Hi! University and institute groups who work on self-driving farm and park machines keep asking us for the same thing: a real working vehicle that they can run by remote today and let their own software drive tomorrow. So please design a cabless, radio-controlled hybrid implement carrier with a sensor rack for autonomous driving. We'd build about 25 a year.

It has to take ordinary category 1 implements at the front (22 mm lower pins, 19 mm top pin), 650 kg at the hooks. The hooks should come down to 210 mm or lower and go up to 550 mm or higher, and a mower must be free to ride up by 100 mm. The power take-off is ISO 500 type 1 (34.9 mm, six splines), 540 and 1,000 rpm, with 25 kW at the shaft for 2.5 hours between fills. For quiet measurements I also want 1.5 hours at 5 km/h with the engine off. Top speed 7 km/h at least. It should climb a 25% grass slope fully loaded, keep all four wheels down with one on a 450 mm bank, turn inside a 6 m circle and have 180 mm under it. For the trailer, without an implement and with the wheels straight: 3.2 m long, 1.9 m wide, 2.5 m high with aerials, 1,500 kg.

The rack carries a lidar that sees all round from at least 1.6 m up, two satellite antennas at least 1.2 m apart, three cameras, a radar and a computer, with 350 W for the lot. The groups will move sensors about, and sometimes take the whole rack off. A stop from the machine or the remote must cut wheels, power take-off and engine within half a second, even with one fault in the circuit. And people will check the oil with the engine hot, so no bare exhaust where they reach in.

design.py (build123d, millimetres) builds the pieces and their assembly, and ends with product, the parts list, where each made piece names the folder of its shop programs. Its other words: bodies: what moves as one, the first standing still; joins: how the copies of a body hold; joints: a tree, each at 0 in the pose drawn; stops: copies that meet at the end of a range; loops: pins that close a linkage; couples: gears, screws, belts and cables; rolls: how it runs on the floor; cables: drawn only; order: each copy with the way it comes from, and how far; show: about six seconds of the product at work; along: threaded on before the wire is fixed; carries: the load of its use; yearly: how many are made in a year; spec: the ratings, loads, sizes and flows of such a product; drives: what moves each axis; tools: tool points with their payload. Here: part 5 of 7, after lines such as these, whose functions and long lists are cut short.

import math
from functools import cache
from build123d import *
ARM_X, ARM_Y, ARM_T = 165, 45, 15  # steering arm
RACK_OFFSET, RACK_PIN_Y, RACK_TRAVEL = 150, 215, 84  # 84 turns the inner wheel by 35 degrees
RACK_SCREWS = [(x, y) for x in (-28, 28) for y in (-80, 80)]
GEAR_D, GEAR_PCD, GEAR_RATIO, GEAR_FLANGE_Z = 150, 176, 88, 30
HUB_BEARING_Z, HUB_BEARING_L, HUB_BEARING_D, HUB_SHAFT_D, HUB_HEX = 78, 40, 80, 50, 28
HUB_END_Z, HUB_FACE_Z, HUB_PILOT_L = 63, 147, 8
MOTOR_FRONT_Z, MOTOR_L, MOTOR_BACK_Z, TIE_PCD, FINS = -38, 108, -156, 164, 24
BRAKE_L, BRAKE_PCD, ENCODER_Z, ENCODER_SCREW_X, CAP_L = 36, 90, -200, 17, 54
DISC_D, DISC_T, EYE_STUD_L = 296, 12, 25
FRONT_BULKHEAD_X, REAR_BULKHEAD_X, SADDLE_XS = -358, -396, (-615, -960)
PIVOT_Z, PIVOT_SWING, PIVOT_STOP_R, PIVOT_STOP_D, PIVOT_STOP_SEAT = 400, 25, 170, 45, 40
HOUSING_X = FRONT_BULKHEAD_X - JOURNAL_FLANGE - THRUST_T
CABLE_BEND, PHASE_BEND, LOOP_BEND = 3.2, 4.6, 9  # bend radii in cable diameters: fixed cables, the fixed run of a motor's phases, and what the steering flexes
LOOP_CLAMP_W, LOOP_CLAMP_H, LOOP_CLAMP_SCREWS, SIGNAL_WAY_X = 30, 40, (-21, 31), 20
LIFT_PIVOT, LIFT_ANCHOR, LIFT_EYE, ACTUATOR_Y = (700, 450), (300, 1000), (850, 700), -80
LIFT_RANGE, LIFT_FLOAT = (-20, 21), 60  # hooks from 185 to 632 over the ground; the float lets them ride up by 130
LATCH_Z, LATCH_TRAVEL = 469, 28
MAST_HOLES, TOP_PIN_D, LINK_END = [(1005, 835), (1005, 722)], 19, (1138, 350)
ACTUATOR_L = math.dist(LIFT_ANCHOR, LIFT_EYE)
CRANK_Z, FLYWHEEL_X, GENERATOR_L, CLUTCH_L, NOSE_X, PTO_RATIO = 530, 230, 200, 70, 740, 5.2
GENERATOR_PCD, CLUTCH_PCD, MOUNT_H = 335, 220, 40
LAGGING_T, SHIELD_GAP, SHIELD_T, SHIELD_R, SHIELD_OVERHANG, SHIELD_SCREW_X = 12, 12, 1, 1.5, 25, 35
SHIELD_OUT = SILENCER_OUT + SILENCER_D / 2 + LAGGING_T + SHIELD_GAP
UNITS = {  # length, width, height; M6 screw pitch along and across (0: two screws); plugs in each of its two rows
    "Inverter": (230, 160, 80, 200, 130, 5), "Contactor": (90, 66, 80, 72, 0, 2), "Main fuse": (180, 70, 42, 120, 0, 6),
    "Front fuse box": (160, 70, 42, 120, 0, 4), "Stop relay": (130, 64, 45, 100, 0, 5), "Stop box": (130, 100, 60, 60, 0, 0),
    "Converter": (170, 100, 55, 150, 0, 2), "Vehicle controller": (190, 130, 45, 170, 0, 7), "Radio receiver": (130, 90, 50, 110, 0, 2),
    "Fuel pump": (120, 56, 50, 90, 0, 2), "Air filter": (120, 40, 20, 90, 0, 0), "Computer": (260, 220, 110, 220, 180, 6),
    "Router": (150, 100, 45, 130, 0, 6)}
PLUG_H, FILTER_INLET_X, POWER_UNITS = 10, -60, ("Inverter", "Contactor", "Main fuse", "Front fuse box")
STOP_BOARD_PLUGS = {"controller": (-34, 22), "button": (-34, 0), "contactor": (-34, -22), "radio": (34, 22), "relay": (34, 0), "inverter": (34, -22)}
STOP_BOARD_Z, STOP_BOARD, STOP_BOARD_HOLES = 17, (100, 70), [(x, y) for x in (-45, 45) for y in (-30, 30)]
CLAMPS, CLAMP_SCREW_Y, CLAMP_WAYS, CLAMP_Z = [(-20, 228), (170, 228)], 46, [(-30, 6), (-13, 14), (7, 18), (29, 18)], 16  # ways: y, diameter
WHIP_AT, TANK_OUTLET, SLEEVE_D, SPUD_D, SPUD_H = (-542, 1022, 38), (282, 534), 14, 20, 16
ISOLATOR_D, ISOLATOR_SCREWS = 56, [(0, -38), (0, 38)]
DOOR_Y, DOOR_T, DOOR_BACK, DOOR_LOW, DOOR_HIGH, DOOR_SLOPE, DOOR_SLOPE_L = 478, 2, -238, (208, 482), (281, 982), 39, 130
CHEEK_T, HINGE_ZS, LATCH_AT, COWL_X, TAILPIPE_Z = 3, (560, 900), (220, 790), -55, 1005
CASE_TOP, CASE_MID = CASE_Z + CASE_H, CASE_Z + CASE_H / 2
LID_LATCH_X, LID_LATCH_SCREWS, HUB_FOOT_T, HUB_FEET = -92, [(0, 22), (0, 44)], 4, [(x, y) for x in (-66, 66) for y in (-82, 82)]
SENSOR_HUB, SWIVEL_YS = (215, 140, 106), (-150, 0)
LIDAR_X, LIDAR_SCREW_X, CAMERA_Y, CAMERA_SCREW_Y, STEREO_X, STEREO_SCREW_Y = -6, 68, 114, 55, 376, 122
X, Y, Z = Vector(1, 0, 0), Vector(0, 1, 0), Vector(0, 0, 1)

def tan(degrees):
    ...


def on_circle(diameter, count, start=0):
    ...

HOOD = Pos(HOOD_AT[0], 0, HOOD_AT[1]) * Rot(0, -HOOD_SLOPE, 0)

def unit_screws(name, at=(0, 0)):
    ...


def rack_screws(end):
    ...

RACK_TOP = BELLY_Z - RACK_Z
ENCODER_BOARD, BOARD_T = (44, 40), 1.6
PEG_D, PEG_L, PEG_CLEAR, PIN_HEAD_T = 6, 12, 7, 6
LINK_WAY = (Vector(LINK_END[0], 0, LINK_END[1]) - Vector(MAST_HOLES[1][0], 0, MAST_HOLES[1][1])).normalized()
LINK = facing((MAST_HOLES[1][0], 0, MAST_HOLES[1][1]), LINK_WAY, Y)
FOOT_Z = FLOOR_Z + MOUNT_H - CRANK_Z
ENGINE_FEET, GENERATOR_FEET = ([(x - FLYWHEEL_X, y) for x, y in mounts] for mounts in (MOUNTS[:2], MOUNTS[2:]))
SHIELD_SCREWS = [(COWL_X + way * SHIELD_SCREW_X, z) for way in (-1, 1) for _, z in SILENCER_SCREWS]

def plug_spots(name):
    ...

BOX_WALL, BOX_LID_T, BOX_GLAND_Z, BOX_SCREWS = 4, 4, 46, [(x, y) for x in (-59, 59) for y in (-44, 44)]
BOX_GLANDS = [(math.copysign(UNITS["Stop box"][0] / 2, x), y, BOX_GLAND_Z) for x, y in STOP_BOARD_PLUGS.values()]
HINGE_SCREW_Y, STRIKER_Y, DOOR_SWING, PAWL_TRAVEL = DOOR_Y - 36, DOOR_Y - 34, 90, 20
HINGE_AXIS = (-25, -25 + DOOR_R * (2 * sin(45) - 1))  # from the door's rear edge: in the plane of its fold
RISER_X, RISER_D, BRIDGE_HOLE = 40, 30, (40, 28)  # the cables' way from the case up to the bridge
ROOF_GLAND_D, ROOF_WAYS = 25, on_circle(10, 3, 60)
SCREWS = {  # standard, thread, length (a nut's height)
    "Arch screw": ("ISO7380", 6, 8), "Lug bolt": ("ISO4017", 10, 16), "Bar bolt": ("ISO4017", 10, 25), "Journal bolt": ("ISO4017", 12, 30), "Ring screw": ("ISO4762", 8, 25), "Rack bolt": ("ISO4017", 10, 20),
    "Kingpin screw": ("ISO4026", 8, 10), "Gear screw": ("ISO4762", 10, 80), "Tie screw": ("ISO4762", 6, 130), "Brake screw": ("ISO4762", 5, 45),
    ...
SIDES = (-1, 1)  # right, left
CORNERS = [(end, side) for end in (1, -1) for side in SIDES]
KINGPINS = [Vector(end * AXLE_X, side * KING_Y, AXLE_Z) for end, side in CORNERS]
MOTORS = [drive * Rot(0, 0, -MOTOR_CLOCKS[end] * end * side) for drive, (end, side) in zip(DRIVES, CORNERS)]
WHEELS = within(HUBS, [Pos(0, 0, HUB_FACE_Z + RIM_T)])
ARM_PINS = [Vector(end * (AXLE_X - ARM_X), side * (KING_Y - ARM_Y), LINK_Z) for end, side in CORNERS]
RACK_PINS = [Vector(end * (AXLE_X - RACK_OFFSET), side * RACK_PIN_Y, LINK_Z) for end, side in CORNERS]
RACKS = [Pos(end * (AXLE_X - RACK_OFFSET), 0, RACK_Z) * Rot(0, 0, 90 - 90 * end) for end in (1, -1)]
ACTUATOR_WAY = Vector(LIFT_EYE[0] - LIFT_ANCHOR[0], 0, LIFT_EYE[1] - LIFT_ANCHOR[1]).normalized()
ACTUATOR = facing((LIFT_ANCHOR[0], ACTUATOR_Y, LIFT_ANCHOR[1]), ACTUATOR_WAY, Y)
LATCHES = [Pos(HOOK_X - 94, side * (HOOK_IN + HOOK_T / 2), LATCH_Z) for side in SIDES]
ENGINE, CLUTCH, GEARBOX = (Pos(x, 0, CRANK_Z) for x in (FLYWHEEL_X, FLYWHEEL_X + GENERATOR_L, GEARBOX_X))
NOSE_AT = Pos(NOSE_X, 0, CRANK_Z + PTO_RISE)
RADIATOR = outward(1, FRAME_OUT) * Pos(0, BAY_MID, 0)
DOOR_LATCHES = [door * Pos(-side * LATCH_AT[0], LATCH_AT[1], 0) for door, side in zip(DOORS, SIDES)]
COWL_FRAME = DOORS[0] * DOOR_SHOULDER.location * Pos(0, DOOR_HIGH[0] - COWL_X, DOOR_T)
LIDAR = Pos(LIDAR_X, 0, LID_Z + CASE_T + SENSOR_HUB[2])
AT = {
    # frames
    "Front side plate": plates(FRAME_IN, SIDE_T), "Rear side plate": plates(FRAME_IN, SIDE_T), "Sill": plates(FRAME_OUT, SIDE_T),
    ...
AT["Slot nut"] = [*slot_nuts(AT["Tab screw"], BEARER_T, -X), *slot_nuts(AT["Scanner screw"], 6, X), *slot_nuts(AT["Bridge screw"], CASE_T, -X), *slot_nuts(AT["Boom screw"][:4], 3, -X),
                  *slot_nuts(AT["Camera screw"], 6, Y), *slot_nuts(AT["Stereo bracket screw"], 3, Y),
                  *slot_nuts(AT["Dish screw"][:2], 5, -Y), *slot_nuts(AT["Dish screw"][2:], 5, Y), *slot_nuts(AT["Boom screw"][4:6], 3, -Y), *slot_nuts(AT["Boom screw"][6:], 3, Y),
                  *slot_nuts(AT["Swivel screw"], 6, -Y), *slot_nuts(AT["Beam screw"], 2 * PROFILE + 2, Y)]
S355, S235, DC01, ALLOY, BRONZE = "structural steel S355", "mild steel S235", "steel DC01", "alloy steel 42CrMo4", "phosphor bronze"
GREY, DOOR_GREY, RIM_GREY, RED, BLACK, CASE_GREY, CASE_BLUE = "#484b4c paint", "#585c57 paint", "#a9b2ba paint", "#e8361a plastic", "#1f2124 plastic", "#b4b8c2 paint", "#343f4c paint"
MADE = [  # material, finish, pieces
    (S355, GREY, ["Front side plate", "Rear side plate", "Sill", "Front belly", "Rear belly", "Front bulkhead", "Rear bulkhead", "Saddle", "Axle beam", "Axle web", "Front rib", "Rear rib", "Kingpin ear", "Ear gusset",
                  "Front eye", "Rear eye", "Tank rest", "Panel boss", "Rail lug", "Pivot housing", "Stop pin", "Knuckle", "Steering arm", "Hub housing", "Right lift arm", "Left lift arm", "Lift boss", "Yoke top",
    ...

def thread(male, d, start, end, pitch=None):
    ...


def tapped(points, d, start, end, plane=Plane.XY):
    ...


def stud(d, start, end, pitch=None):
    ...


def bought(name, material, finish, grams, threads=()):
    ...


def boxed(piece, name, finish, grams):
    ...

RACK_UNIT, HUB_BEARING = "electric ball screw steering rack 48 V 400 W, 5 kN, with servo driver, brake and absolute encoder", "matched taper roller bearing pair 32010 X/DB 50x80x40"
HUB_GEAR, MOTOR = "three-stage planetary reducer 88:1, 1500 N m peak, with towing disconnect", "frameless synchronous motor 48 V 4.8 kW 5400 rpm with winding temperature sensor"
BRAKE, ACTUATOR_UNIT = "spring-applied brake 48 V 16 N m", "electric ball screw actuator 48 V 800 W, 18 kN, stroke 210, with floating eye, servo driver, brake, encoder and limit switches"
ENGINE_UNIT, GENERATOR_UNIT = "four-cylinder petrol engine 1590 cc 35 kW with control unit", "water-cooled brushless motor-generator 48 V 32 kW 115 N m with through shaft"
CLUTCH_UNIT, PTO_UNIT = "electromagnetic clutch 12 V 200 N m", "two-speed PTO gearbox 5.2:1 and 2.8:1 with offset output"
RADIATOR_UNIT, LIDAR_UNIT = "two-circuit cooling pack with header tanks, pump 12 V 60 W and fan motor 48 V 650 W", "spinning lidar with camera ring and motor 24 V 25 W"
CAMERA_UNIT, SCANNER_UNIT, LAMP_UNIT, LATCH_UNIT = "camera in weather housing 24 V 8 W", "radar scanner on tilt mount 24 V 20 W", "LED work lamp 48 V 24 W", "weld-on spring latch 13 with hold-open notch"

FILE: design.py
STOP_BOX_UNIT = "enclosure IP67 130x100x64 with gasket lid and six M12 entries"
SILENCER_UNIT = "oval silencer with catalyst, its can and tailpipe insulated with silica fibre in a stainless jacket, with laced inlet sleeve and mouth guard"
HINGE_UNIT, DOOR_LATCH_UNIT = "hinge 60 with one weld-on leaf and a stop", "snap-in flush lever latch with sprung pawl"
BOUGHT = {
    "Tube plug": bought("ribbed tube plug 42 x 3", "TPE", BLACK, 9), "Track rod": bought("track rod with two rod ends 16", "steel", "zinc steel", 750),
    "Shoulder screw": bought("shoulder screw ISO 7379 16x20 M12", "steel", "blackened steel", 80, stud(12, 0, -14)),
    "Rack housing": bought(RACK_UNIT, "aluminium", BLACK, 7000, tapped(RACK_SCREWS, 10, RACK_TOP, RACK_TOP - 18)),
    "Rack rod": bought(RACK_UNIT, "steel", "chrome", 3200, tapped([(0, -RACK_PIN_Y), (0, RACK_PIN_Y)], 12, -ARM_T / 2, ARM_T / 2)),
    "Hub bearing cone": bought(HUB_BEARING, "steel", "steel", 500), "Hub bearing cup": bought(HUB_BEARING, "steel", "steel", 260), "Hub seal": bought("cassette shaft seal 60x72x8", "rubber NBR", "black rubber", 25),
    "Hub nut": bought("locknut KM10 M50x1.5, self-locking", "steel", "steel", 140, [thread(False, HUB_SHAFT_D, (0, 0, 0), (0, 0, 11), 1.5)]),
    "Gear ring": bought(HUB_GEAR, "steel", GREY, 4200), "Gear sun": bought(HUB_GEAR, "steel", "steel", 900),
    "Gear carrier": bought(HUB_GEAR, "steel", "steel", 3600, tapped([(0, 0)], 12, HUB_FACE_Z + HUB_PILOT_L - 0.2, HUB_FACE_Z + HUB_PILOT_L - 22)),
    "Towing knob": bought("towing disconnect knob M12", "stainless steel", "stainless steel", 150, stud(12, 0, -18)),
    "Stator": bought(MOTOR, "steel", "copper", 5200), "Rotor": bought(MOTOR, "steel", "steel", 1800), "Key": bought("parallel key DIN 6885 A 6x6x18", "steel", "steel", 5),
    "Front bearing inner": {"bought": "BEARING 6205"}, "Front bearing outer": {"bought": "BEARING 6205"}, "Back bearing inner": {"bought": "BEARING 6204"}, "Back bearing outer": {"bought": "BEARING 6204"},
    "Brake": bought(BRAKE, "steel", "zinc steel", 1400, tapped([(-ENCODER_SCREW_X, 0), (ENCODER_SCREW_X, 0)], 3, ENCODER_Z - MOTOR_BACK_Z, ENCODER_Z - MOTOR_BACK_Z + 8)),
    "Brake disc": bought(BRAKE, "steel", "steel", 220), "Magnet": bought("encoder magnet 6x3 NdFeB, magnetised across its diameter", "steel", "zinc steel", 0.6),
    "Bearing spring": {**bought("wave spring for a 47 bearing, 0.5 thick, 2.7 free, 140 N at 1.5", "spring steel", "blackened steel", 1.5), "flexible": True},
    "Cap sleeve": bought("flanged compression limiter M5 x 10", "brass", "brass", 3), "Shim": bought("hardened shim pack 25x48, 2 in steps of 0.1", "steel", "steel", 20),
    "Phase socket": bought("keyed three-pole motor connector 150 A, 300 A for a minute, IP67, with gasket and a strain relief gland for three cores of 11", "aluminium", BLACK, 350),
    "Pivot seal": bought("O-ring 108x6", "rubber NBR", "black rubber", 12), "Pivot nipple": bought("grease nipple DIN 71412 A M8", "steel", "zinc steel", 5, stud(8, 0, -8)),
    "Tyre": bought("flotation tyre 320/55-15, tubeless", "rubber", "#38373a rubber", 19000), "Valve": bought("snap-in tyre valve", "rubber", "black rubber", 12),
    "Wheel eye": bought("eye bolt M12 for twin wheels", "steel", "zinc steel", 230, stud(12, 0, -EYE_STUD_L)),
    "Top link": bought("top link, category 1", "steel", GREY, 2600), "Latch barrel": bought(LATCH_UNIT, S235, GREY, 130), "Latch bolt": bought(LATCH_UNIT, "steel", "zinc steel", 190),
    "Hook bolt": bought("round head bolt with ribbed neck M14x55 10.9", "steel", GREY, 105, stud(14, -20, -55)), "Hook washer": bought("washer ISO 7089 14", "steel", "zinc steel", 9),
    "Linch pin": bought("linch pin DIN 11023 6x40 with spring clip", "steel", "zinc steel", 30), "Peg": {"bought": f"ISO2338 {PEG_D}x{PEG_L}"},
    "Actuator case": bought(ACTUATOR_UNIT, "aluminium", BLACK, 10500), "Actuator rod": bought(ACTUATOR_UNIT, "steel", "chrome", 2500), "Actuator eye": bought(ACTUATOR_UNIT, "steel", "chrome", 1100),
    "Engine": bought(ENGINE_UNIT, "cast iron", "#33424f paint", 98000, [*tapped(ENGINE_FEET, 10, FOOT_Z, FOOT_Z + 16), *tapped(on_circle(GENERATOR_PCD, 6), 10, 0, -24, Plane.YZ)]),
    "Crankshaft": bought(ENGINE_UNIT, "steel", "steel", 22000),
    "Engine mount": bought("rubber mount 60x40 M10", "steel", "black rubber", 260, [*stud(10, MOUNT_H, MOUNT_H + 14), *tapped([(0, 0)], 10, 0, 15)]),
    "Generator": bought(GENERATOR_UNIT, "aluminium", "aluminium", 36000,
                        [*tapped(GENERATOR_FEET, 10, FOOT_Z, FOOT_Z + 16), *tapped(on_circle(CLUTCH_PCD, 4, 45), 10, GENERATOR_L, GENERATOR_L - 22, Plane.YZ)]),
    "Generator rotor": bought(GENERATOR_UNIT, "steel", "steel", 19000), "Clutch": bought(CLUTCH_UNIT, "aluminium", BLACK, 4500), "Clutch rotor": bought(CLUTCH_UNIT, "steel", "steel", 4500),
    "PTO gearbox": bought(PTO_UNIT, "cast iron", GREY, 11000), "PTO input": bought(PTO_UNIT, "steel", "steel", 2500), "PTO shaft": bought(PTO_UNIT, "steel", "steel", 7000),
    "PTO boot": bought("PTO bellows boot 80", "rubber", "#4a403c rubber", 620), "Boot cap": bought("boot end cap 59", "steel", "zinc steel", 70),
    "Hose clip": bought("worm-drive hose clip DIN 3017 80-100", "stainless steel", "stainless steel", 30),
    "Radiator": bought(RADIATOR_UNIT, "aluminium", BLACK, 15000), "Radiator fan": bought(RADIATOR_UNIT, "PA6-GF30", BLACK, 900),
    "Cold plate": bought("liquid cold plate 230x160 with two hose connectors 10", "aluminium", "aluminium", 1400), "Silencer": bought(SILENCER_UNIT, "stainless steel", "blackened steel", 7500),
    "Silencer jacket": bought(SILENCER_UNIT, "stainless steel", "blackened steel", 2650, tapped(SHIELD_SCREWS, 6, SHIELD_OUT, SHIELD_OUT - SHIELD_GAP)),
    **boxed("Inverter", "dual motor inverter 48 V 2 x 350 A with brake outputs and two-channel safe torque off", "aluminium", 4200), **boxed("Contactor", "main contactor 48 V 600 A, coil 12 V 6 W, with precharge", BLACK, 900),
    **boxed("Main fuse", "fuse box IP67: main fuse 450 A, branch fuses 315, 250, 40, 40 and 40 A, current sensor", BLACK, 1100),
    **boxed("Front fuse box", "fuse box IP67: fuses 315, 355, 355 and 63 A", BLACK, 900), **boxed("Stop relay", "two-channel safety relay 12 V 30 A, force-guided contacts, IP67", "#d9a21b plastic", 400),
    "Stop box": bought(STOP_BOX_UNIT, "PC", "#8d9194 plastic", 330, [*tapped(unit_screws("Stop box"), 6, 0, 12), *tapped(STOP_BOARD_HOLES, 3, STOP_BOARD_Z, STOP_BOARD_Z - 10),
                                                                     *tapped(BOX_SCREWS, 4, UNITS["Stop box"][2], UNITS["Stop box"][2] - 10),
                                                                     *(thread(False, 12, (x, y, z), (x - math.copysign(BOX_WALL, x), y, z), 1.5) for x, y, z in BOX_GLANDS)]),
    "Stop box lid": bought(STOP_BOX_UNIT, "PC", "#8d9194 plastic", 60), "Box gland": bought("cable gland M12 IP68", "PA6", BLACK, 5, stud(12, 0, -8, 1.5)),
    "Isolator": bought("lockable battery isolator 48 V 500 A", "PA6", "#c0281e plastic", 550, tapped(ISOLATOR_SCREWS, 6, 0, 10)),
    "Cable clamp": bought("split block clamp for four cables", "PA6", BLACK, 80, tapped([(0, -CLAMP_SCREW_Y), (0, CLAMP_SCREW_Y)], 6, 0, 15)),
    "Loop clamp": bought("split block cable clamp with rubber inserts, for three cores of 11 and a cable of 8", "aluminium", BLACK, 150),
    "Battery pad": bought("self-adhesive rubber strip 40x6", "rubber EPDM", "black rubber", 140), **boxed("Converter", "DC converter 48 V to 12 and 24 V 600 W", "aluminium", 1300),
    **boxed("Vehicle controller", "vehicle controller with CAN, battery management and fused 12 V and 48 V outputs", "aluminium", 1000), **boxed("Radio receiver", "radio control receiver 12 V with CAN and two stop contacts", "#d9a21b plastic", 550),
    **boxed("Fuel pump", "fuel pump 12 V 50 W with filter, two inlets and SAE J2044 hose couplings", "zinc steel", 700), **boxed("Air filter", "engine air filter 140", BLACK, 1500),
    **boxed("Computer", "fanless computer 24 V 150 W with CAN and GNSS receiver", BLACK, 5500), **boxed("Router", "mobile radio router 24 V 12 W", "aluminium", 600),
    "Sensor hub": bought("sensor interface with IMU 24 V 10 W", "aluminium", BLACK, 1800, tapped([(-LIDAR_SCREW_X, 0), (LIDAR_SCREW_X, 0)], 5, SENSOR_HUB[2], SENSOR_HUB[2] - 12)),
    "Battery": bought("pure-lead battery 12 V 176 Ah, front terminals", "ABS", "#6d7278 plastic", 58000),
    "Stop button": bought("emergency stop button 22, two channels", "PA6", "#c0281e plastic", 70, stud(22, 0, -14, 1)), "Panel socket": bought("charging socket 48 V 30 A", "PA6", BLACK, 80, stud(22, 0, -14, 1)),
    "Motor socket": bought("keyed 12-pole socket M22 for brake, encoder and winding sensor", "brass", "zinc steel", 60, stud(22, 0, -14, 1)),
    "Panel nut": bought("panel nut M22x1", "brass", "zinc steel", 7, [thread(False, 22, (0, 0, 0), (0, 0, 4), 1)]),
    "Implement socket": bought("implement socket 48 V and CAN", "aluminium", "#7b828c paint", 900, tapped([(-15, 0), (15, 0)], 6, 0, 12)),
    "Filler cap": bought("weld-on filler neck with cap and roll-over vent valve", "HDPE", BLACK, 190), "Tank pad": bought("spacer pad 30x14x14", "PA6", BLACK, 9), "Tank sleeve": bought("spacer sleeve 14x9x70", "steel", "zinc steel", 50),
    "Tank spud": bought("spin-weld tank fitting M14x1.5", "HDPE", BLACK, 9, [thread(False, 14, (0, 0, SPUD_H), (0, 0, 2), 1.5)]),
    "Fuel cock": bought("petrol solenoid valve 12 V 8 W, normally closed, M14x1.5 with seal, SAE J2044 hose coupling", "brass", "brass", 240, stud(14, 0, -12, 1.5)),
    "Wide washer": bought("washer ISO 7093 8", "steel", "zinc steel", 6),
    "Rail washer": bought("hardened washer DIN 6340 10.5x28x4", "steel", "zinc steel", 16),
    "Large washer": bought("washer ISO 7093 10", "steel", "zinc steel", 12), "Deck grommet": bought("grommet 20 x 3", "rubber EPDM", "black rubber", 1),
    "Bridge grommet": bought("grommet 28 x 2", "rubber EPDM", "black rubber", 2), "Riser grommet": bought("grommet 30 x 2", "rubber EPDM", "black rubber", 2),
    "Belly grommet": bought("grommet 36 x 4", "rubber EPDM", "black rubber", 3), "Fuel grommet": bought("grommet 50 x 5", "rubber NBR", "black rubber", 5),
    "Slot grommet": bought("oval grommet 110 x 44 x 5", "rubber EPDM", "black rubber", 8), "Intake hose": bought("intake hose 50 with two elbows", "rubber EPDM", "black rubber", 330),
    "Grease nipple": bought("grease nipple DIN 71412 A M8", "steel", "zinc steel", 5, stud(8, 0, -8)), "Cap seal": {"bought": "ORING 139x3"},
    "Intake cowl": bought("air intake rain cap 50", "ABS", BLACK, 320), "Beacon": bought("telemetry aerial with base M12", "PA6", BLACK, 90, stud(12, 0, -14)),
    "Whip aerial": bought("whip aerial M8", "steel", BLACK, 45, stud(8, 0, -12)), "Magnet aerial": bought("magnet-mount aerial", "steel", BLACK, 180),
    "Front lamp": bought(LAMP_UNIT, "aluminium", BLACK, 620, tapped([(0, 0)], 8, -8, 8, Plane.XZ)), "Tail lamp": bought(LAMP_UNIT, "aluminium", BLACK, 660, tapped([(0, 0)], 8, -8, 8, Plane.XZ)),
    "Lamp lens": bought(LAMP_UNIT, "PC", "#d8dee2 plastic", 25),
    "Door hinge": bought(HINGE_UNIT, S235, DOOR_GREY, 70), "Hinge leaf": bought(HINGE_UNIT, S235, DOOR_GREY, 80), "Cheek nut": {"bought": "CLINCH M6"}, "Foot nut": {"bought": "CLINCH M6"},
    **{name: {"bought": "CLINCH M4"} for name in ("Lid nut", "Cowl nut", "Pan nut")},
    "Door latch": bought(DOOR_LATCH_UNIT, "PA6", BLACK, 70), "Door pawl": bought(DOOR_LATCH_UNIT, "steel", "zinc steel", 50), "Slot nut": bought("slot nut 10 M8", "steel", "zinc steel", 20, tapped([(0, 0)], 8, -1, -9.8)),
    "Case handle": bought("snap-in recessed handle 160x60", "PA6", "#343f4c plastic", 110), "Gland": bought("cable gland M16", "PA6", BLACK, 12, stud(16, 0, -12)),
    "Plug sleeve": bought("push-on cable boot for M16", "rubber", BLACK, 40), "Lid latch": bought("toggle latch with keeper", "stainless steel", "stainless steel", 60, tapped(LID_LATCH_SCREWS, 4, 0, 5)),
    "Swivel": bought("clamped swivel joint for profile 45", "zinc", "#8d9194 paint", 300),
    "Roof gland": bought("cable gland M25 IP68 with a seal for three cables of 6", "PA6", BLACK, 25, stud(ROOF_GLAND_D, 0, -8, 1.5)),
    "Roof nut": bought("gland nut M25x1.5", "PA6", BLACK, 4, [thread(False, ROOF_GLAND_D, (0, 0, 0), (0, 0, 5), 1.5)]),
    "Stub aerial": bought("hinged WLAN aerial with bulkhead socket", "PA6", BLACK, 25, stud(6, 0, -8)),
    "Lidar": bought(LIDAR_UNIT, "aluminium", "#9aa3ae paint", 1500), "Lidar head": bought(LIDAR_UNIT, "PC", "#0b4a66 plastic", 500),
    "Camera": bought(CAMERA_UNIT, "stainless steel", "stainless steel", 1400), "Camera bezel": bought(CAMERA_UNIT, "aluminium", "#a9ad45 paint", 200), "Camera window": bought(CAMERA_UNIT, "glass", "#14181c plastic", 25),
    "Puck aerial": bought("self-adhesive puck aerial", "ABS", "#3a4048 plastic", 90), "Flat aerial": bought("self-adhesive flat aerial", "ABS", BLACK, 35),
    "Stereo camera": bought("stereo camera 24 V 7 W", "aluminium", BLACK, 1200, tapped([(-30, 0), (30, 0)], 6, 0, 12, Plane.YZ)),
    "Scanner": bought(SCANNER_UNIT, "aluminium", "#b9ab92 paint", 3000), "Scanner dome": bought(SCANNER_UNIT, "ASA", "#eef0f6 plastic", 600),
    "GNSS dish": bought("GNSS antenna on threaded stem M16", "ASA", "#e8e8e4 plastic", 750, stud(16, 0, -195)),
    "Rod aerial": bought("short fibreglass rod aerial 150 with mount", "aluminium", "#e6e6ee plastic", 400, [*tapped([(-26, 0), (26, 0)], 8, -21.5, -10, Plane.YZ), *stud(16, -52, -78, 1)]),
    "Radio": bought("outdoor radio 24 V 7 W with N socket", "ABS", BLACK, 200, [thread(False, 16, (0, 0, 0), (0, 0, -16), 1)])}
PIECES = {**{name: {"folder": name.lower().replace(" ", "_"), "material": material, "finish": finish} for material, finish, names in MADE for name in names}, **BOUGHT,
          **{name: {"bought": f"{kind} M{d}" + (f"x{length}" if kind in ("ISO4017", "ISO4762", "ISO7380", "ISO4026") else "")} for name, (kind, d, length) in SCREWS.items()}}


# ---------------------------------------------------------------- bodies, joins and joints

def copies(name, numbers=None):
    return [f"{name}-{k}" for k in numbers or range(1, len(AT[name]) + 1)]


def every(*names):
    return [copy for name in names for copy in copies(name)]


def span(first, last):
    return range(first, last + 1)


def share(name, part, parts=4):
    """The numbers of the copies that belong to one of several like assemblies."""
    count = len(AT[name]) // parts
    return span(part * count + 1, (part + 1) * count)


def shares(part, *names, parts=4):
    return [copy for name in names for copy in copies(name, share(name, part, parts))]


def joined(how, firsts, seconds):
    """Pairs them off; the shorter list's copies each take several."""
    count = max(len(firsts), len(seconds))
    return [[firsts[k * len(firsts) // count], seconds[k * len(seconds) // count], how] for k in range(count)]


def all_joined(how, firsts, seconds):
    return [[a, b, how] for a in firsts for b in seconds]


NAMES = ["front right", "front left", "rear right", "rear left"]
ENDS, HANDS = ["front", "rear"], ["right", "left"]
BODIES = {
    "front carriage": [],
    "rear carriage": [*every("Rear side plate", "Sill", "Arch plate", "Arch screw", "Rear belly", "Rear bulkhead", "Saddle", "Rear rib", "Rear eye", "Rear rail", "Pivot housing", "Pivot bush", "Pivot seal", "Battery tray", "Battery", "Equipment plate", "Plate screw",
                             "Contactor", "Main fuse", "Radio receiver", "Plate unit screw", "Battery pad", "Stop box", "Stop box lid", "Box screw", "Box gland", "Stop board", "Board screw",
                             "Stop button", "Panel socket", "Isolator", "Isolator screw",
                             "Right pod", "Left pod", "Hood", "Hood screw", "Beacon", "Beacon nut", "Whip aerial", "Whip nut", "Tail panel", "Tail screw", "Tail lamp"),
                      *shares(1, "Axle beam", "Axle web", "Kingpin ear", "Ear gusset", "Rail lug", "Tube plug", "Lug bolt", "Rack housing", "Rack bolt", "Cover post", "Lamp lens", "Lamp bolt", "Belly grommet", "Slot grommet",
                              "Loop clamp", "Loop clamp screw", parts=2),
                      *copies("Large washer"), *copies("Panel nut", (5, 6)), *copies("Wide washer", span(11, 16)),
                      *copies("Panel boss", span(5, 10)), *copies("Panel screw", span(5, 10)), *copies("Cross bar", span(4, 9)), *copies("Bar bolt", span(7, 18)), *copies("Bush", span(5, 8)), "Inverter-3", "Converter-1", "Vehicle controller-1", "Pivot nipple-5"],
    **{f"{name} knuckle": shares(k, "Knuckle", "Kingpin", "Kingpin screw", "Grease nipple", "Steering arm", "Hub housing", "Hub bearing cup", "Hub seal", "Gear ring", "Gear screw", "Front shield", "Back shield",
                                 "Motor housing", "Stator", "Front bearing outer", "Back bearing outer", "Tie screw", "Brake", "Brake screw", "Encoder board", "Encoder screw", "Motor cap", "Cap seal", "Motor socket", "Cap screw",
                                 "Cap sleeve", "Bearing spring", "Phase socket", "Phase screw")
       + [f"Shoulder screw-{k + 1}", f"Panel nut-{k + 1}", *copies("Shim", (2 * k + 1, 2 * k + 2))] for k, name in enumerate(NAMES)},
    **{f"{name} wheel": shares(k, "Hub", "Hub bearing cone", "Hub nut", "Gear carrier", "Towing knob", "Wheel disc", "Outer rim", "Inner rim", "Tyre", "Valve", "Wheel bolt", "Wheel eye", "Eye nut") for k, name in enumerate(NAMES)},
    **{f"{name} rotor": shares(k, "Motor shaft", "Rotor", "Key", "Gear sun", "Front bearing inner", "Back bearing inner", "Brake disc", "Magnet holder", "Magnet") for k, name in enumerate(NAMES)},
    **{f"{name} track rod": shares(k, "Track rod") for k, name in enumerate(NAMES)},
    **{f"{end} rack": [f"Rack rod-{k + 1}", *copies("Shoulder screw", span(5 + 2 * k, 6 + 2 * k))] for k, end in enumerate(ENDS)},

    "lift frame": [*every("Right lift arm", "Left lift arm", "Lift boss", "Yoke top", "Yoke web", "Yoke floor", "Yoke lug", "Mast plate", "Cross tube", "Lift brace", "Link rest", "Hook", "Hook bolt", "Hook washer", "Hook nut",
                          "Latch barrel", "Top pin"), *copies("Bush", span(9, 12)), "Lift pin-4", "Pivot nipple-4", *copies("Linch pin", span(4, 6)), *copies("Peg", span(4, 6))],
    "top link": ["Top link-1"], **{f"{hand} hook bolt": [f"Latch bolt-{k + 1}"] for k, hand in enumerate(HANDS)},
    "right door": [*every("Right door", "Exhaust cowl", "Cowl frame", "Cowl screw", "Cowl nut", "Magnet aerial"), *shares(0, "Hinge leaf", "Door latch", parts=2)],
    "left door": ["Left door-1", *shares(1, "Hinge leaf", "Door latch", parts=2)],
    **{f"{hand} pawl": [f"Door pawl-{k + 1}"] for k, hand in enumerate(HANDS)},
    "actuator case": ["Actuator case-1"], "actuator rod": ["Actuator rod-1"], "actuator eye": ["Actuator eye-1"],
    "crank": every("Crankshaft", "Generator rotor", "Clutch rotor", "PTO input"), "pto shaft": ["PTO shaft-1"],
    "fan": ["Radiator fan-1"], "lidar head": ["Lidar head-1"]}

FRONT_SIDES, REAR_SIDES, BELLIES, LIFT_ARMS = every("Front side plate"), every("Rear side plate"), every("Front belly", "Rear belly"), every("Right lift arm", "Left lift arm")
# Steel is MAG welded, the aluminium case TIG welded, the filler necks and the outlet spuds spin welded. Screws without a lock nut get thread locker, the motors' spigots liquid sealant.
# Each tyre is held by its bead wires and its air as well as by its fit on the rim
# The batteries are also held down by the rubber pads under two cross bars
JOINS = [
    *all_joined("weld", ["Front belly-1", "Front bulkhead-1", "Axle web-1", "Axle web-2", "Axle beam-1", "Anchor beam-1"], FRONT_SIDES),
    *all_joined("weld", ["Rear belly-1", "Rear bulkhead-1", "Axle web-3", "Axle web-4", "Axle beam-2", *every("Saddle")], REAR_SIDES),
    *joined("weld", every("Axle web"), every("Axle beam")), *joined("weld", every("Front bulkhead", "Rear bulkhead"), BELLIES), *joined("weld", every("Axle web"), BELLIES),
    *joined("weld", every("Front rib", "Rear rib"), BELLIES), *joined("weld", every("Front rib", "Rear rib"), FRONT_SIDES + REAR_SIDES),
    *(join for name in ("Kingpin ear", "Ear gusset") for join in joined("weld", every(name), FRONT_SIDES + REAR_SIDES)), *joined("weld", every("Ear gusset"), every("Kingpin ear")),
    *(join for name in ("Front eye", "Tank rest", "Back cheek", "Front cheek") for join in joined("weld", every(name), FRONT_SIDES)),
    *(join for name in ("Rear eye", "Sill") for join in joined("weld", every(name), REAR_SIDES)),
    *joined("weld", copies("Panel boss", span(1, 4)), FRONT_SIDES), *joined("weld", copies("Panel boss", span(5, 10)), REAR_SIDES),
    *all_joined("weld", every("Lift clevis"), ["Front belly-1"]), *all_joined("weld", every("Anchor lug"), ["Anchor beam-1"]), ["Stop pin-1", "Front bulkhead-1", "weld"],
    *all_joined("weld", ["Pivot housing-1"], ["Rear bulkhead-1", "Saddle-1"]), *all_joined("weld", ["Battery tray-1"], every("Saddle")),
    *joined("weld", every("Rail lug"), every("Front rail", "Rear rail")), *joined("press", every("Tube plug"), every("Front rail", "Rear rail")),
    *all_joined("press", every("Pivot bush"), ["Pivot housing-1"]), *joined("press", copies("Bush", (1, 3, 5, 7)), every("Kingpin ear")), *joined("press", copies("Bush", (2, 4, 6, 8)), every("Axle beam")),
    *joined("press", copies("Bush", span(9, 12)), every("Lift boss")),
    *(join for a, b in [("Kingpin", "Knuckle"), ("Hub bearing cup", "Hub housing"), ("Hub bearing cone", "Hub"), ("Hub seal", "Hub housing"), ("Rotor", "Motor shaft"), ("Key", "Motor shaft"),
                        ("Front bearing inner", "Motor shaft"), ("Back bearing inner", "Motor shaft"), ("Front bearing outer", "Front shield"),
                        ("Tyre", "Outer rim"), ("Tyre", "Inner rim"), ("Valve", "Outer rim"), ("PTO boot", "PTO gearbox"), ("Boot cap", "PTO boot")]
      for join in joined("press", every(a), every(b))),
    ["Hose clip-1", "PTO boot-1", "clamp"], ["PTO guard-1", "PTO gearbox-1", "clamp"],
    *all_joined("snap", every("Deck grommet"), ["Deck-1"]), *all_joined("snap", every("Bridge grommet"), ["Bridge box-1"]), ["Riser grommet-1", "Bridge box-1", "snap"],
    *joined("press", copies("Cheek nut", span(1, 8)), every("Back cheek")), *joined("press", copies("Cheek nut", (9, 10)), every("Front cheek")), *all_joined("press", every("Lid nut"), ["Bridge box-1"]),
    *all_joined("press", every("Foot nut"), ["Bridge lid-1"]),
    *([nut, FRONT_SIDES[at.position.Y > 0], "weld"] for nut, at in zip(every("Frame nut"), AT["Frame nut"])), *joined("weld", every("Steering arm"), every("Knuckle")),
    *joined("snap", every("Belly grommet"), BELLIES), *joined("snap", every("Fuel grommet"), FRONT_SIDES), *joined("snap", every("Slot grommet"), FRONT_SIDES + REAR_SIDES),
    *all_joined("press", every("Intake hose"), every("Air filter", "Intake cowl")), *joined("glue", every("Stator"), every("Motor housing")),
    *joined("weld", every("Wheel disc"), every("Outer rim")), *joined("weld", every("Wheel disc"), every("Inner rim")),
    *joined("glue", every("Magnet"), every("Magnet holder")), *joined("glue", every("Magnet holder"), every("Motor shaft")), ["Pivot liner-1", "Pivot journal-1", "glue"],
    *joined("weld", every("Outer rim"), every("Inner rim")),
    *all_joined("weld", every("Yoke top", "Yoke web", "Cross tube"), LIFT_ARMS), *joined("weld", every("Lift boss", "Lift brace"), LIFT_ARMS * 2),
    *all_joined("weld", every("Yoke web", "Yoke lug", "Mast plate"), ["Yoke top-1"]), *all_joined("weld", every("Yoke lug"), ["Yoke web-1"]),
    *all_joined("weld", every("Yoke floor"), every("Yoke web")), *all_joined("weld", every("Mast plate"), ["Yoke web-2"]), *all_joined("weld", every("Lift brace", "Link rest"), ["Cross tube-1"]),
    *joined("weld", every("Latch barrel"), every("Hook")), *joined("clamp", every("Linch pin"), every("Lift pin", "Top pin")), *joined("press", every("Peg"), every("Lift pin", "Top pin")),
    *all_joined("rests", every("Battery"), ["Battery tray-1"]), *joined("glue", every("Battery pad"), copies("Cross bar", (4, 5))),
    *(join for name in ("Filler cap", "Tank spud") for join in joined("weld", every(name), every("Right tank", "Left tank"))), ["Intake cowl-1", "Top cover-1", "glue"], ["Magnet aerial-1", "Right door-1", "magnet"],
    ["Exhaust cowl-1", "Cowl frame-1", "weld"], *all_joined("press", every("Cowl nut"), ["Right door-1"]), *joined("press", every("Pan nut"), every("Case floor", "Case roof")),
    *joined("weld", every("Hinge leaf"), every("Right door", "Left door")), *joined("snap", every("Door latch"), every("Right door", "Left door")),
    *(join for k in range(2) for join in all_joined("weld", shares(k, "Case rail", parts=2), shares(k, "Case post", parts=2))),
    *all_joined("weld", ["Case floor-1"], copies("Case rail", (1, 3))), *all_joined("weld", ["Case roof-1"], copies("Case rail", (2, 4))),
    *all_joined("weld", ["Case back-1"], copies("Case post", (1, 3))), *all_joined("weld", ["Case front-1"], copies("Case post", (2, 4))),
    *all_joined("weld", every("Case front", "Case back"), every("Case floor", "Case roof")), ["Plug sleeve-1", "Gland-2", "press"],
    ["Case handle-1", "Case front-1", "snap"], ["Puck aerial-1", "Camera-2", "glue"], ["Flat aerial-1", "Top rail-1", "glue"]]


def hinge(name, on, moves, at, axis, **more):
    return {"name": name, "type": "hinge", "on": on, "moves": moves, "at": list(at), "axis": list(axis), **more}


def slide(name, on, moves, at, axis, travel, holders):
    return {"name": name, "type": "slide", "on": on, "moves": moves, "at": list(at), "axis": list(axis), "range": [0, travel], "holds_by": holders}


def actuator_stroke(angle):
    eye = Vector(LIFT_PIVOT) + (Vector(LIFT_EYE) - Vector(LIFT_PIVOT)).rotate(Axis.Z, angle)
    return round((eye - Vector(LIFT_ANCHOR)).length - ACTUATOR_L, 1)


LINK_SWING = round(LINK_WAY.get_angle(Z) - math.degrees(math.asin((17 + TOP_PIN_D / 2) / math.dist(*MAST_HOLES))), 1)  # up to the upper pin
LIFT_STROKE = [actuator_stroke(LIFT_RANGE[1]), actuator_stroke(LIFT_RANGE[0])]
JOINTS = [
    hinge("chassis pivot", "front carriage", "rear carriage", (HOUSING_X, 0, PIVOT_Z), X, range=[-PIVOT_SWING, PIVOT_SWING], holds_by="load"),
    *({"name": f"{end} steering", "type": "slide", "on": f"{end} carriage", "moves": f"{end} rack", "at": list(rack.position), "axis": list(Y), "range": [-RACK_TRAVEL, RACK_TRAVEL]} for end, rack in zip(ENDS, RACKS)),
    *(joint for k, name in enumerate(NAMES) for joint in (
        hinge(f"{name} kingpin", f"{ENDS[k // 2]} carriage", f"{name} knuckle", KINGPINS[k], Z), hinge(f"{name} track rod", f"{ENDS[k // 2]} rack", f"{name} track rod", RACK_PINS[k], Z),
        hinge(f"{name} wheel", f"{name} knuckle", f"{name} wheel", WHEELS[k].position, Y), hinge(f"{name} rotor", f"{name} knuckle", f"{name} rotor", KINGPINS[k], Y))),
    hinge("lift arms", "front carriage", "lift frame", (LIFT_PIVOT[0], 0, LIFT_PIVOT[1]), -Y), hinge("actuator swing", "front carriage", "actuator case", ACTUATOR.position, Y),
    {"name": "lift", "type": "slide", "on": "actuator case", "moves": "actuator rod", "at": list(ACTUATOR.position), "axis": list(ACTUATOR_WAY), "range": LIFT_STROKE},
    slide("lift float", "actuator rod", "actuator eye", ACTUATOR.position, -ACTUATOR_WAY, LIFT_FLOAT, "load"),
    hinge("top link", "lift frame", "top link", LINK.position, -Y, range=[0, LINK_SWING], holds_by="hand"),
    *(joint for k, (hand, side) in enumerate(zip(HANDS, SIDES)) for joint in (
        slide(f"{hand} hook latch", "lift frame", f"{hand} hook bolt", LATCHES[k].position, X, LATCH_TRAVEL, shares(k, "Latch barrel", "Latch bolt", parts=2)),
        slide(f"{hand} door latch", f"{hand} door", f"{hand} pawl", DOOR_LATCHES[k].position, Z, PAWL_TRAVEL, shares(k, "Door latch", "Door pawl", parts=2)),
        hinge(f"{hand} door", "front carriage", f"{hand} door", (DOOR_BACK + HINGE_AXIS[0], side * (DOOR_Y + HINGE_AXIS[1]), HINGE_ZS[0]), Z * side,
              range=[0, DOOR_SWING], after={f"{hand} door latch": PAWL_TRAVEL}, holds_by="hand"))),
    hinge("pto", "front carriage", "pto shaft", NOSE_AT.position, X), hinge("crank", "front carriage", "crank", ENGINE.position, X),
    hinge("fan", "front carriage", "fan", RADIATOR.position, Y), hinge("lidar", "front carriage", "lidar head", LIDAR.position, Z)]  # the lidar's window turns with its head
LOOPS = [*({"between": [f"{name} track rod", f"{name} knuckle"], "at": list(at), "axis": list(Z)} for name, at in zip(NAMES, ARM_PINS)),
         {"between": ["actuator eye", "lift frame"], "at": [LIFT_EYE[0], ACTUATOR_Y, LIFT_EYE[1]], "axis": list(Y)}]
COUPLES = [*({"follows": f"{name} rotor", "drive": f"{name} wheel", "ratio": GEAR_RATIO, "between": shares(k, "Gear sun", "Gear carrier"), "unit": True} for k, name in enumerate(NAMES)),
           {"follows": "crank", "drive": "pto", "ratio": PTO_RATIO, "between": ["PTO input-1", "PTO shaft-1"], "unit": True}]  # clutch closed and 540 rpm chosen
MOTOR_NM, MOTOR_RPM, GEAR_YIELD = 8.5, 5400, 0.92
DRIVE_LIST = [
    *({"joint": f"{name} wheel", "by": shares(k, "Stator", "Rotor"), "rated": round(MOTOR_NM * GEAR_RATIO * GEAR_YIELD), "peak": round(2 * MOTOR_NM * GEAR_RATIO * GEAR_YIELD),
       "speed": round(6 * MOTOR_RPM / GEAR_RATIO), "brake": True} for k, name in enumerate(NAMES)),
    *({"joint": f"{end} steering", "by": shares(k, "Rack housing", "Rack rod", parts=2), "rated": 5000, "peak": 9000, "speed": 48, "brake": True} for k, end in enumerate(ENDS)),
    {"joint": "lift", "by": ["Actuator case-1", "Actuator rod-1"], "rated": 18000, "peak": 24000, "speed": 30, "brake": True},
    {"joint": "pto", "by": ["Generator-1", "Generator rotor-1"], "rated": 570, "peak": 590, "speed": 3240},  # the engine drives the same shaft
    {"joint": "fan", "by": ["Radiator-1", "Radiator fan-1"], "rated": 1.7, "peak": 2.5, "speed": 18000}, {"joint": "lidar", "by": ["Lidar-1", "Lidar head-1"], "rated": 0.05, "peak": 0.1, "speed": 3600}]


# ---------------------------------------------------------------- order of assembly

def step(names, way=None, travel=None):
    """way: a direction, or a list of straight moves from the place outward."""
    if isinstance(way, list):
        return {"put": names, "path": [list(move) for move in way]}
    return {"put": names, **({"from": list(way.normalized()), "travel": travel} if way else {})}


def put(name, travel=None, numbers=None, way=None, own=Z):
    """Steps for the copies of a piece: each comes from way, or else from that side of its own."""
    ways = {}
    for k in numbers or span(1, len(AT[name])):
        turned_way = way or Plane(AT[name][k - 1]).from_local_coords(own) - AT[name][k - 1].position
        ways.setdefault(tuple(round(v, 5) + 0 for v in turned_way), []).append(f"{name}-{k}")
    return [step(names, Vector(direction), travel) for direction, names in ways.items()]


def from_sides(name, travel, numbers=(1, 2)):
    """The first half of the copies come from the right, the others from the left."""
    half = len(numbers) // 2
    return [step(copies(name, numbers[:half]), -Y, travel), step(copies(name, numbers[half:]), Y, travel)]


def group(name, steps, way=None, travel=None):
    return [{"group": name, "steps": steps}, step([f"@{name}"], way, travel)]


def frame_steps(k, sides, across_pieces):
    return [step(sides[:1]), *(step([copy], Y, 600) for copy in across_pieces), step(sides[1:], Y, 100), step([f"Axle beam-{k + 1}"], -Z, 100),
            *from_sides("Kingpin ear", 100, share("Kingpin ear", k, 2)), *put("Ear gusset", 150, share("Ear gusset", k, 2), Z)]


def king_bushes(k):
    return [step([f"Bush-{n}"], [Z * (-30 if n % 2 else 30), Y * side * 150]) for n, side in zip(span(4 * k + 1, 4 * k + 4), (-1, -1, 1, 1))]


def rail_steps(k, name, rail):
    return group(name, [step([rail]), *put("Rail lug", 60, share("Rail lug", k), own=-Z), *put("Tube plug", 60, share("Tube plug", k))], Y * SIDES[k % 2], 300)


def drive_steps(k):
    name, out = NAMES[k], Y * CORNERS[k][1]
    keyway, socket = Plane(MOTORS[k]).x_dir, Plane(MOTORS[k]).y_dir

    def one(piece, way=None, travel=None, *more):
        return step(shares(k, piece, *more), way, travel)

    hub = [one("Hub housing"), one("Hub bearing cup", -out, 110, "Hub bearing cone"), one("Hub seal", out, 30), one("Hub", out, 90), one("Hub nut", -out, 70)]
    cap = [one("Motor cap"), one("Motor socket", socket, 40), step([f"Panel nut-{k + 1}"], [socket * -30, out * 60]), one("Cap seal", out, 20)]
    motor = [one("Front shield"), one("Front bearing outer", -out, 40, "Front bearing inner"),
             *group(f"{name} rotor set", [one("Motor shaft"), one("Rotor", -out, 160), one("Back bearing outer", -out, 70, "Back bearing inner")], -out, 70),
             *group(f"{name} stator set", [one("Motor housing"), one("Stator", -out, 130), one("Phase socket", socket, 30), one("Phase screw", socket, 60)], -out, 180),
             one("Bearing spring", -out, 60), one("Back shield", -out, 80), one("Tie screw", -out, 190),
             step([f"Key-{2 * k + 1}"], [keyway * 15, out * 50]), step([f"Key-{2 * k + 2}"], keyway, 120), one("Brake", -out, 70, "Brake disc"), one("Brake screw", -out, 70),
             one("Magnet holder", -out, 30), one("Magnet", -out, 30), one("Encoder board", -out, 30), one("Encoder screw", -out, 30), *group(f"{name} cap", cap, -out, 70),
             one("Cap sleeve", -out, 70), one("Cap screw", -out, 70)]
    drive = [one("Knuckle"), one("Steering arm", -Z, 60), one("Gear ring", out, 80, "Gear sun", "Gear carrier"), *group(f"{name} hub", hub, out, 150),
             *group(f"{name} motor", motor, -out, 60), one("Gear screw", out, 210), one("Towing knob", out, 40)]
    return [*group(f"{name} drive", drive, out, 320), *put("Shim", 200, (2 * k + 1, 2 * k + 2), out), *put("Kingpin", 90, share("Kingpin", k)), *put("Kingpin screw", 40, share("Kingpin screw", k)), *put("Grease nipple", 30, share("Grease nipple", k)),
            one("Track rod", -Z, 80), step(copies("Shoulder screw", (k + 1, k + 5)), -Z, 60)]


def wheel_steps(k):
    out = Y * CORNERS[k][1]
    steps = [step(shares(k, "Inner rim")), step(shares(k, "Outer rim"), out, 60), step(shares(k, "Wheel disc"), out, 160), step(shares(k, "Valve"), out, 100), step(shares(k, "Wheel eye"), out, 190), step(shares(k, "Eye nut"), -out, 170),
             {"put": shares(k, "Tyre"), "in_place": "opened"}]  # levered over the rim's flange
    return [*group(f"{NAMES[k]} tyre and rim", steps, out, 260), step(shares(k, "Wheel bolt"), out, 200)]


def door_steps(k, door):
    out, normal = Y * SIDES[k], Plane(COWL_FRAME).z_dir
    cowl = [*put("Cowl nut", 20), *group("cowl", [step(["Cowl frame-1"]), step(["Exhaust cowl-1"], normal, 80)], normal, 60), *put("Cowl screw", 100)]
    steps = [step([door]), *(step([f"Door hinge-{n}", f"Hinge leaf-{n}"], -out, 200) for n in share("Door hinge", k, 2)), *(cowl if k == 0 else []),
             step(shares(k, "Door latch", "Door pawl", parts=2), out, 80)]
    return group(f"door {k + 1}", steps, out, 250)


def pin_steps(k, pin, travel):
    way = Plane(AT["Peg"][k - 1]).z_dir
    return [*group(f"pin {k}", [step([pin]), *put("Peg", 20, [k]), *(put("Pivot nipple", 20, [k]) if pin.startswith("Lift") else [])], way, travel), *put("Linch pin", 60, [k], own=X)]


def reach_in(name, lift):
    """Nuts inside the case come through its open sides."""
    return [step([copy], [Plane(at).z_dir * lift, Y * math.copysign(400, at.position.Y)]) for copy, at in zip(every(name), AT[name])]


def bar_steps(numbers, way=Z, travel=500):
    return [*put("Cross bar", travel, numbers, way), *put("Bar bolt", 60, [2 * n - side for n in numbers for side in (1, 0)])]


FRONT_FRAME = [*frame_steps(0, FRONT_SIDES, ["Front belly-1", "Front bulkhead-1", "Axle web-1", "Axle web-2", "Anchor beam-1"]), *put("Lift clevis", 900, way=Z), *put("Front rib", 900, way=Z), *put("Anchor lug", 700, way=X), *put("Stop pin", 60),
               *(s for name in ("Front eye", "Tank rest", "Back cheek", "Front cheek") for s in from_sides(name, 300)), *put("Cheek nut", 20), *put("Frame nut", 20), *put("Panel boss", 300, span(1, 4)), *king_bushes(0)]
REAR_FRAME = [*frame_steps(1, REAR_SIDES, ["Rear belly-1", "Rear bulkhead-1", "Axle web-3", "Axle web-4", "Saddle-1", "Saddle-2"]), *put("Rear rib", 800, way=Z), *put("Pivot housing", 300, way=X), *put("Battery tray", 800),
              *from_sides("Rear eye", 300), *from_sides("Sill", 300), *put("Panel boss", 300, span(5, 10)), *put("Pivot bush", 800), *put("Pivot seal", 800, [1], X), *put("Pivot seal", 800, [2], -X),
              *put("Pivot nipple", 300, [5]), *king_bushes(1), *from_sides("Arch plate", 300), *put("Arch screw", 300)]
LIFT_FRAME = [step(["Yoke web-1"]), step(["Yoke floor-1"], X, 60), step(["Yoke web-2"], X, 60), step(["Yoke top-1"], Z, 100), *put("Yoke lug", 150, way=Z), *put("Mast plate", 150, way=Z), step(["Right lift arm-1"], -Y, 100), step(["Cross tube-1"], Y, 600),
              step(["Left lift arm-1"], Y, 200), *put("Lift boss", 300), *put("Lift brace", 300, way=X), *put("Link rest", 300, own=Y), *put("Bush", 40, span(9, 12)),
              *(s for k, side in enumerate(SIDES) for s in group(f"hook {k + 1}", [step([f"Hook-{k + 1}"]), step([f"Latch barrel-{k + 1}", f"Latch bolt-{k + 1}"], [X * -40, Z * 120])], Y * side, 60)),
              *put("Hook bolt", 70), *put("Hook washer", 40), *put("Hook nut", 40), *put("Top link", 200, own=Y), *pin_steps(5, "Top pin-1", 110), *pin_steps(6, "Top pin-2", 110)]
EQUIPMENT = [step(["Equipment plate-1"]), *put("Stop box", 40), *put("Box gland", 30), *put("Stop board", 80), *put("Board screw", 80), *put("Stop box lid", 30), *put("Box screw", 30),
             step(["Inverter-3", "Converter-1", "Vehicle controller-1", *every("Contactor", "Main fuse", "Radio receiver")], Z, 120), *put("Plate unit screw", 40)]
CASE = [step(["Case floor-1"]), *put("Pan nut", 20, (1, 2)), *from_sides("Case rail", 60, (1, 3)), *from_sides("Case post", 60, span(1, 4)), *put("Case front", 60, way=X), *put("Case back", 60, way=-X),
        *group("case roof", [step(["Case roof-1"]), *put("Pan nut", 20, (3, 4))], Z, 100), *put("Pan screw", 20),
        *put("Case rail", 60, (2, 4), Z), *(step([copy], [Z * 40, Y * -600]) for copy in ("Computer-1", "Router-1", "Converter-2")), *put("Case unit screw", 40), *put("Case handle", 60),
        *put("Roof gland", 30), *reach_in("Roof nut", 40), *put("Gland", 40), *reach_in("Gland nut", 30), *put("Plug sleeve", 40), *put("Stub aerial", 40), *reach_in("Stub nut", 45)]
BASE_FRAME = [step(["Cross rail-1"]), *put("Base rail", 40, way=-X), *put("Short rail", 40, (1, 2), X), *put("Rail washer", 600, span(1, 4)), *put("Base joint screw", 600), *put("Slot nut", 500, span(1, 8), own=X)]
TOP_FRAME = [step(["Cross rail-2"]), *put("Slot nut", 320, (31, 32), own=X), *put("Top rail", 40, way=-X), *put("Short rail", 40, (3, 4), -X), *put("Slot nut", 300, span(9, 16), own=X), *put("Boom", 40, way=-X), *put("Rail washer", 100, span(5, 12)), *put("Top joint screw", 100),
             *put("Slot nut", 1100, [*span(23, 30), 33, 34], own=X), *put("Swivel", 30), *put("Swivel screw", 80)]
BRIDGE_LID = [step(["Bridge lid-1"]), *put("Foot nut", 30), *put("Sensor hub", 40), *put("Hub screw", 130), step(every("Lidar", "Lidar head"), Z, 40), *put("Lidar screw", 220)]
RACK = [*group("case", CASE), *group("rack base", BASE_FRAME, -Z, 60), *group("rack top", TOP_FRAME, Z, 60), *put("Case screw", 120), *reach_in("Case nut", 25), *put("Louvre panel", 600), *put("Louvre screw", 40),
        *group("bridge", [step(["Bridge box-1"]), *put("Lid nut", 20), *put("Lid latch", 30), *put("Latch screw", 20), *put("Bridge grommet", 20), *put("Riser grommet", 100)], Z, 60), *put("Bridge screw", 120), *group("bridge lid", BRIDGE_LID, Z, 60), *put("Lid screw", 40), *put("Camera beam", 450, [1]), *put("Slot nut", 600, (21, 22), own=X),
        *put("Camera beam", 450, [2]), *put("Slot nut", 600, span(17, 20), own=X), *put("Wide washer", 420, (17, 18)), *put("Beam screw", 420), *(step(shares(k, "Camera", "Camera bezel", "Camera window", parts=2), Z, 320) for k in range(2)), *put("Camera screw", 420), *put("Puck aerial", 220),
        *group("stereo", [step(["Stereo camera-1"]), step(["Stereo bracket-1"], -X, 40), *put("Stereo screw", 130)], X, 320), *put("Stereo bracket screw", 320),
        step(every("Scanner", "Scanner dome"), X, 220), *put("Scanner screw", 200), *put("Boom bracket", 600, way=X), *put("Boom screw", 40), *put("Flat aerial", 40),
        *put("Dish plate", 60, way=Z), *put("Dish screw", 60), *put("GNSS dish", 260), *put("Dish nut", 220), *put("Rod aerial", 700, way=X), *put("Aerial screw", 90), *put("Radio", 60, way=-Z)]
ORDER = [
    *group("front frame", FRONT_FRAME), *put("Pivot journal", 60), *put("Journal bolt", 60), *group("rear frame", REAR_FRAME, -X, 320), *put("Pivot ring", 720), *put("Ring screw", 720), *put("Pivot liner", 330, way=X),
    *(step(shares(k, "Rack housing", "Rack rod", parts=2), -Z, 120) for k in range(2)), *put("Rack bolt", 900, span(1, 4)),
    *(step([f"Rack bolt-{k}"], [Z * 60, Y * y, X * (REAR_BULKHEAD_X - 40 - x), Z * 800]) for k, (x, y) in enumerate(rack_screws(-1), 5)),
    *(s for k, rail in enumerate(every("Front rail", "Rear rail")) for s in rail_steps(k, f"guard rail {k + 1}", rail)), *put("Lug bolt", 40),
    step(every("Cable clamp"), [Y * -30, Z * 900]), *group("engine", [step(every("Engine", "Crankshaft")), *put("Engine mount", 60, (1, 2), -Z)], [Z * 150, X * -39, Z * 800]),
    *group("generator", [step(every("Generator", "Generator rotor")), *put("Engine mount", 60, (3, 4), -Z)], [X * 200, Z * 900]),
    *put("Generator screw", 60), *put("Mount bolt", 100), step(every("Clutch", "Clutch rotor"), [X * 60, Z * 900]),
    step(every("PTO gearbox", "PTO input", "PTO shaft"), [X * 50, Z * 900]), *put("Gearbox screw", 120), *put("Front fuse box", 900), *put("Belly screw", 40),
    *put("Belly grommet", 20), *put("Fuel grommet", 20), *put("Slot grommet", 20), *group("guard", [step(["PTO guard-1"]), *put("Guard screw", 40), *put("Guard nut", 20)], X, 220),
    *group("boot", [step(["PTO boot-1"]), *put("Boot cap", 40), step(["Hose clip-1"], -X, 30)], X, 200),
    *(step([copy], [Y * -side * 10 + X * clear, Z * 700]) for copy, side, clear in (("Cold plate-1", -1, 0), ("Cold plate-2", 1, 0), ("Inverter-1", -1, 0), ("Inverter-2", 1, 0), ("Vehicle controller-2", -1, 80),
                                                                                    ("Fuel pump-1", -1, 0), ("Stop relay-1", -1, 0), ("Air filter-1", 1, 0))),
    step(["Implement socket-1"], X, 250), *put("Side unit screw", 60), *put("Inverter screw", 60),
    step(every("Actuator case", "Actuator rod", "Actuator eye"), [ACTUATOR_WAY * 70, Z * 600]), *group("lift frame", LIFT_FRAME, X, 420), *put("Shim", 720, span(9, 12), Z),
    *(s for k, travel in zip(span(1, 4), (400, 400, 95, 95)) for s in pin_steps(k, f"Lift pin-{k}", travel)), *bar_steps([3]), step(["Flap-1"], Z, 620), *put("Flap screw", 60),
    step(every("Radiator", "Radiator fan"), Y, 320), *group("exhaust", [step(every("Silencer", "Silencer jacket")), *put("Heat shield", 150), *put("Shield screw", 30)], -Y, 320), *put("Bay bolt", 320),
    *(s for k in range(4) for s in drive_steps(k)), *(s for k in range(4) for s in (*put("Loop clamp", 80, [k + 1]), *put("Loop clamp screw", 80, share("Loop clamp screw", k)))),
    *put("Battery", 760), *put("Battery pad", 500), *bar_steps([4, 5]), *group("equipment", EQUIPMENT, Z, 460), *put("Plate screw", 460), *bar_steps([1, 2, 6, 7]), *bar_steps([8, 9], -X, 320),
    *group("tail", [step(["Tail panel-1"]), *put("Stop button", 70), *put("Panel socket", 70), *put("Panel nut", 60, (5, 6)), *put("Isolator", 90), *put("Isolator screw", 80)], -X, 220), *put("Tail screw", 60),
    *group("deck", [step(["Deck-1"]), *put("Deck grommet", 60), *put("Lamp bracket", 60), *put("Bracket bolt", 80), *put("Bracket nut", 50),
                    *(step([f"Front lamp-{k}", f"Lamp lens-{k}"], X, 120) for k in (1, 2)), *put("Lamp bolt", 40, (1, 2))], Z, 260), *(step([copy], [Plane(at).z_dir * 130, X * 300 - Z * 70]) for copy, at in zip(every("Deck bolt"), AT["Deck bolt"])),
    *(step([f"Tail lamp-{k}", f"Lamp lens-{k + 2}"], -X, 120) for k in (1, 2)), *put("Lamp bolt", 40, (3, 4)),
    *put("Cover post", 220), *put("Intake hose", 220), *group("top cover", [step(["Top cover-1"]), *put("Intake cowl", 50)], Z, 220),
    *group("hood", [step(["Hood-1"]), *put("Beacon", 50), *put("Beacon nut", 90)], Plane(HOOD).z_dir, 260), *put("Large washer", 260), *put("Hood screw", 260), *put("Bearer spacer", 100), *put("Rack bearer", 100), *put("Cover bolt", 220),
    *door_steps(0, "Right door-1"), *door_steps(1, "Left door-1"), *put("Hinge screw", 30), *put("Striker", 60), *put("Magnet aerial", 60),
    *put("Tank pad", 300), *(s for k, tank in enumerate(every("Right tank", "Left tank"))
                             for s in group(f"tank {k + 1}", [step([tank]), *(t for name in ("Filler cap", "Tank spud", "Fuel cock") for t in put(name, 80, [k + 1]))], Y * SIDES[k], 420)),
    *put("Tank sleeve", 350), *put("Wide washer", 350, span(1, 6)), *put("Tank bolt", 420),
    *put("Right panel", 400), *put("Left panel", 400),
    *(s for k, pod in enumerate(("Right pod-1", "Left pod-1")) for s in group(f"pod {k + 1}", [step([pod]), *put("Whip aerial", 100, [k + 1]), *put("Whip nut", 20, [k + 1])], Y * SIDES[k], 400)),
    *put("Wide washer", 400, span(7, 16)), *put("Panel screw", 400), *(s for k in range(4) for s in wheel_steps(k)), *group("sensor rack", RACK, Z, 300), *put("Tab screw", 60)]

# ---------------------------------------------------------------- cables and hoses

ORANGE, SHEATH, BLUE, GREEN = "#d96a14 rubber", "black rubber", "#1c63c9 rubber", "#3cc43c rubber"
BODY_OF = {copy: body for body, members in BODIES.items() for copy in members}


def port(copy, at, way, lead):
    """A cable's end on a piece, in that piece's coordinates, and its first corner, lead further out."""
    name, number = copy.rsplit("-", 1)
    place = AT[name][int(number) - 1]
    return [(BODY_OF.get(copy, "front carriage"), (place * Pos(Vector(at) + way * reach)).position) for reach in (0, lead)]


def plug(copy, k, lead):
    name = copy.rsplit("-", 1)[0]
    return port(copy, (*plug_spots(name)[k], UNITS[name][2] + PLUG_H), Z, lead)


def stop_lead(name, lead):
    """From a plug of the stop board out through its gland."""
    (x, y), number = STOP_BOARD_PLUGS[name], list(STOP_BOARD_PLUGS).index(name) + 1
    return [*port("Stop board-1", (x, y, BOARD_T), Z, BOX_GLAND_Z - STOP_BOARD_Z - BOARD_T), port(f"Box gland-{number}", (0, 0, 16), Z, lead)[1]]


def gland(k, first, second):
    """Two corners on a gland's axis; positive is outside the case."""
    return [port(f"Gland-{k}", (0, 0, 0), Z, reach)[1] for reach in (first, second)]


def front(*corners):
    return [("front carriage", Vector(corner)) for corner in corners]


def rear(*corners):
    return [("rear carriage", Vector(corner)) for corner in corners]


def riser(k, top):
    """Two corners on one of the roof gland's ways."""
    x, y = ROOF_WAYS[k]
    return front((RISER_X + x, y, CASE_TOP - 48), (RISER_X + x, y, top))


def laid(radius, *runs):
    """The line from one port over the corners to another, each corner bent to that radius."""
    corners = [corner for run in runs[:-1] for corner in run] + runs[-1][::-1]
    ways = [(b - a).normalized() for (_, a), (_, b) in zip(corners, corners[1:])]
    through = [(*corners[0], ways[0])]
    for (body, corner), before, after in zip(corners[1:], ways, ways[1:]):
        tangent = radius * tan(before.get_angle(after) / 2)
        if tangent > 1:
            through += [(body, corner - before * tangent, before), (body, corner + after * tangent, after)]
    return [*through, (*corners[-1], ways[-1])]


def cable_on(line, d, finish):
    return {"d": d, "finish": finish, "through": [[body, [round(v, 1) for v in at], [round(v, 3) for v in way]] for body, at, way in line]}


def cable(d, finish, *runs):
    return cable_on(laid(CABLE_BEND * d, *runs), d, finish)


def motor_line(k, d, bend, way_x, run, lead, socket, loop):
    """A fixed run from the inverter to one way of a loop clamp, then the free loop, whose far half goes with the knuckle."""
    (end, side), (clamp_lead, (x, y, z), socket_lead) = CORNERS[k - 1], loop
    clamp, middle, out = f"Loop clamp-{k}", Vector(way_x, 0, LOOP_CLAMP_H / 2), Y * end * side
    fixed = laid(bend * d, run, port(clamp, middle - out * LOOP_CLAMP_W / 2, -out, lead))
    free = laid(LOOP_BEND * d, port(clamp, middle + out * LOOP_CLAMP_W / 2, out, clamp_lead), (front if end > 0 else rear)((x, side * y, z)), port(*socket, Z, socket_lead))
    half = len(free) // 2
    return [*fixed, *free[:half], *((f"{NAMES[k - 1]} knuckle", at, way) for _, at, way in free[half:])]
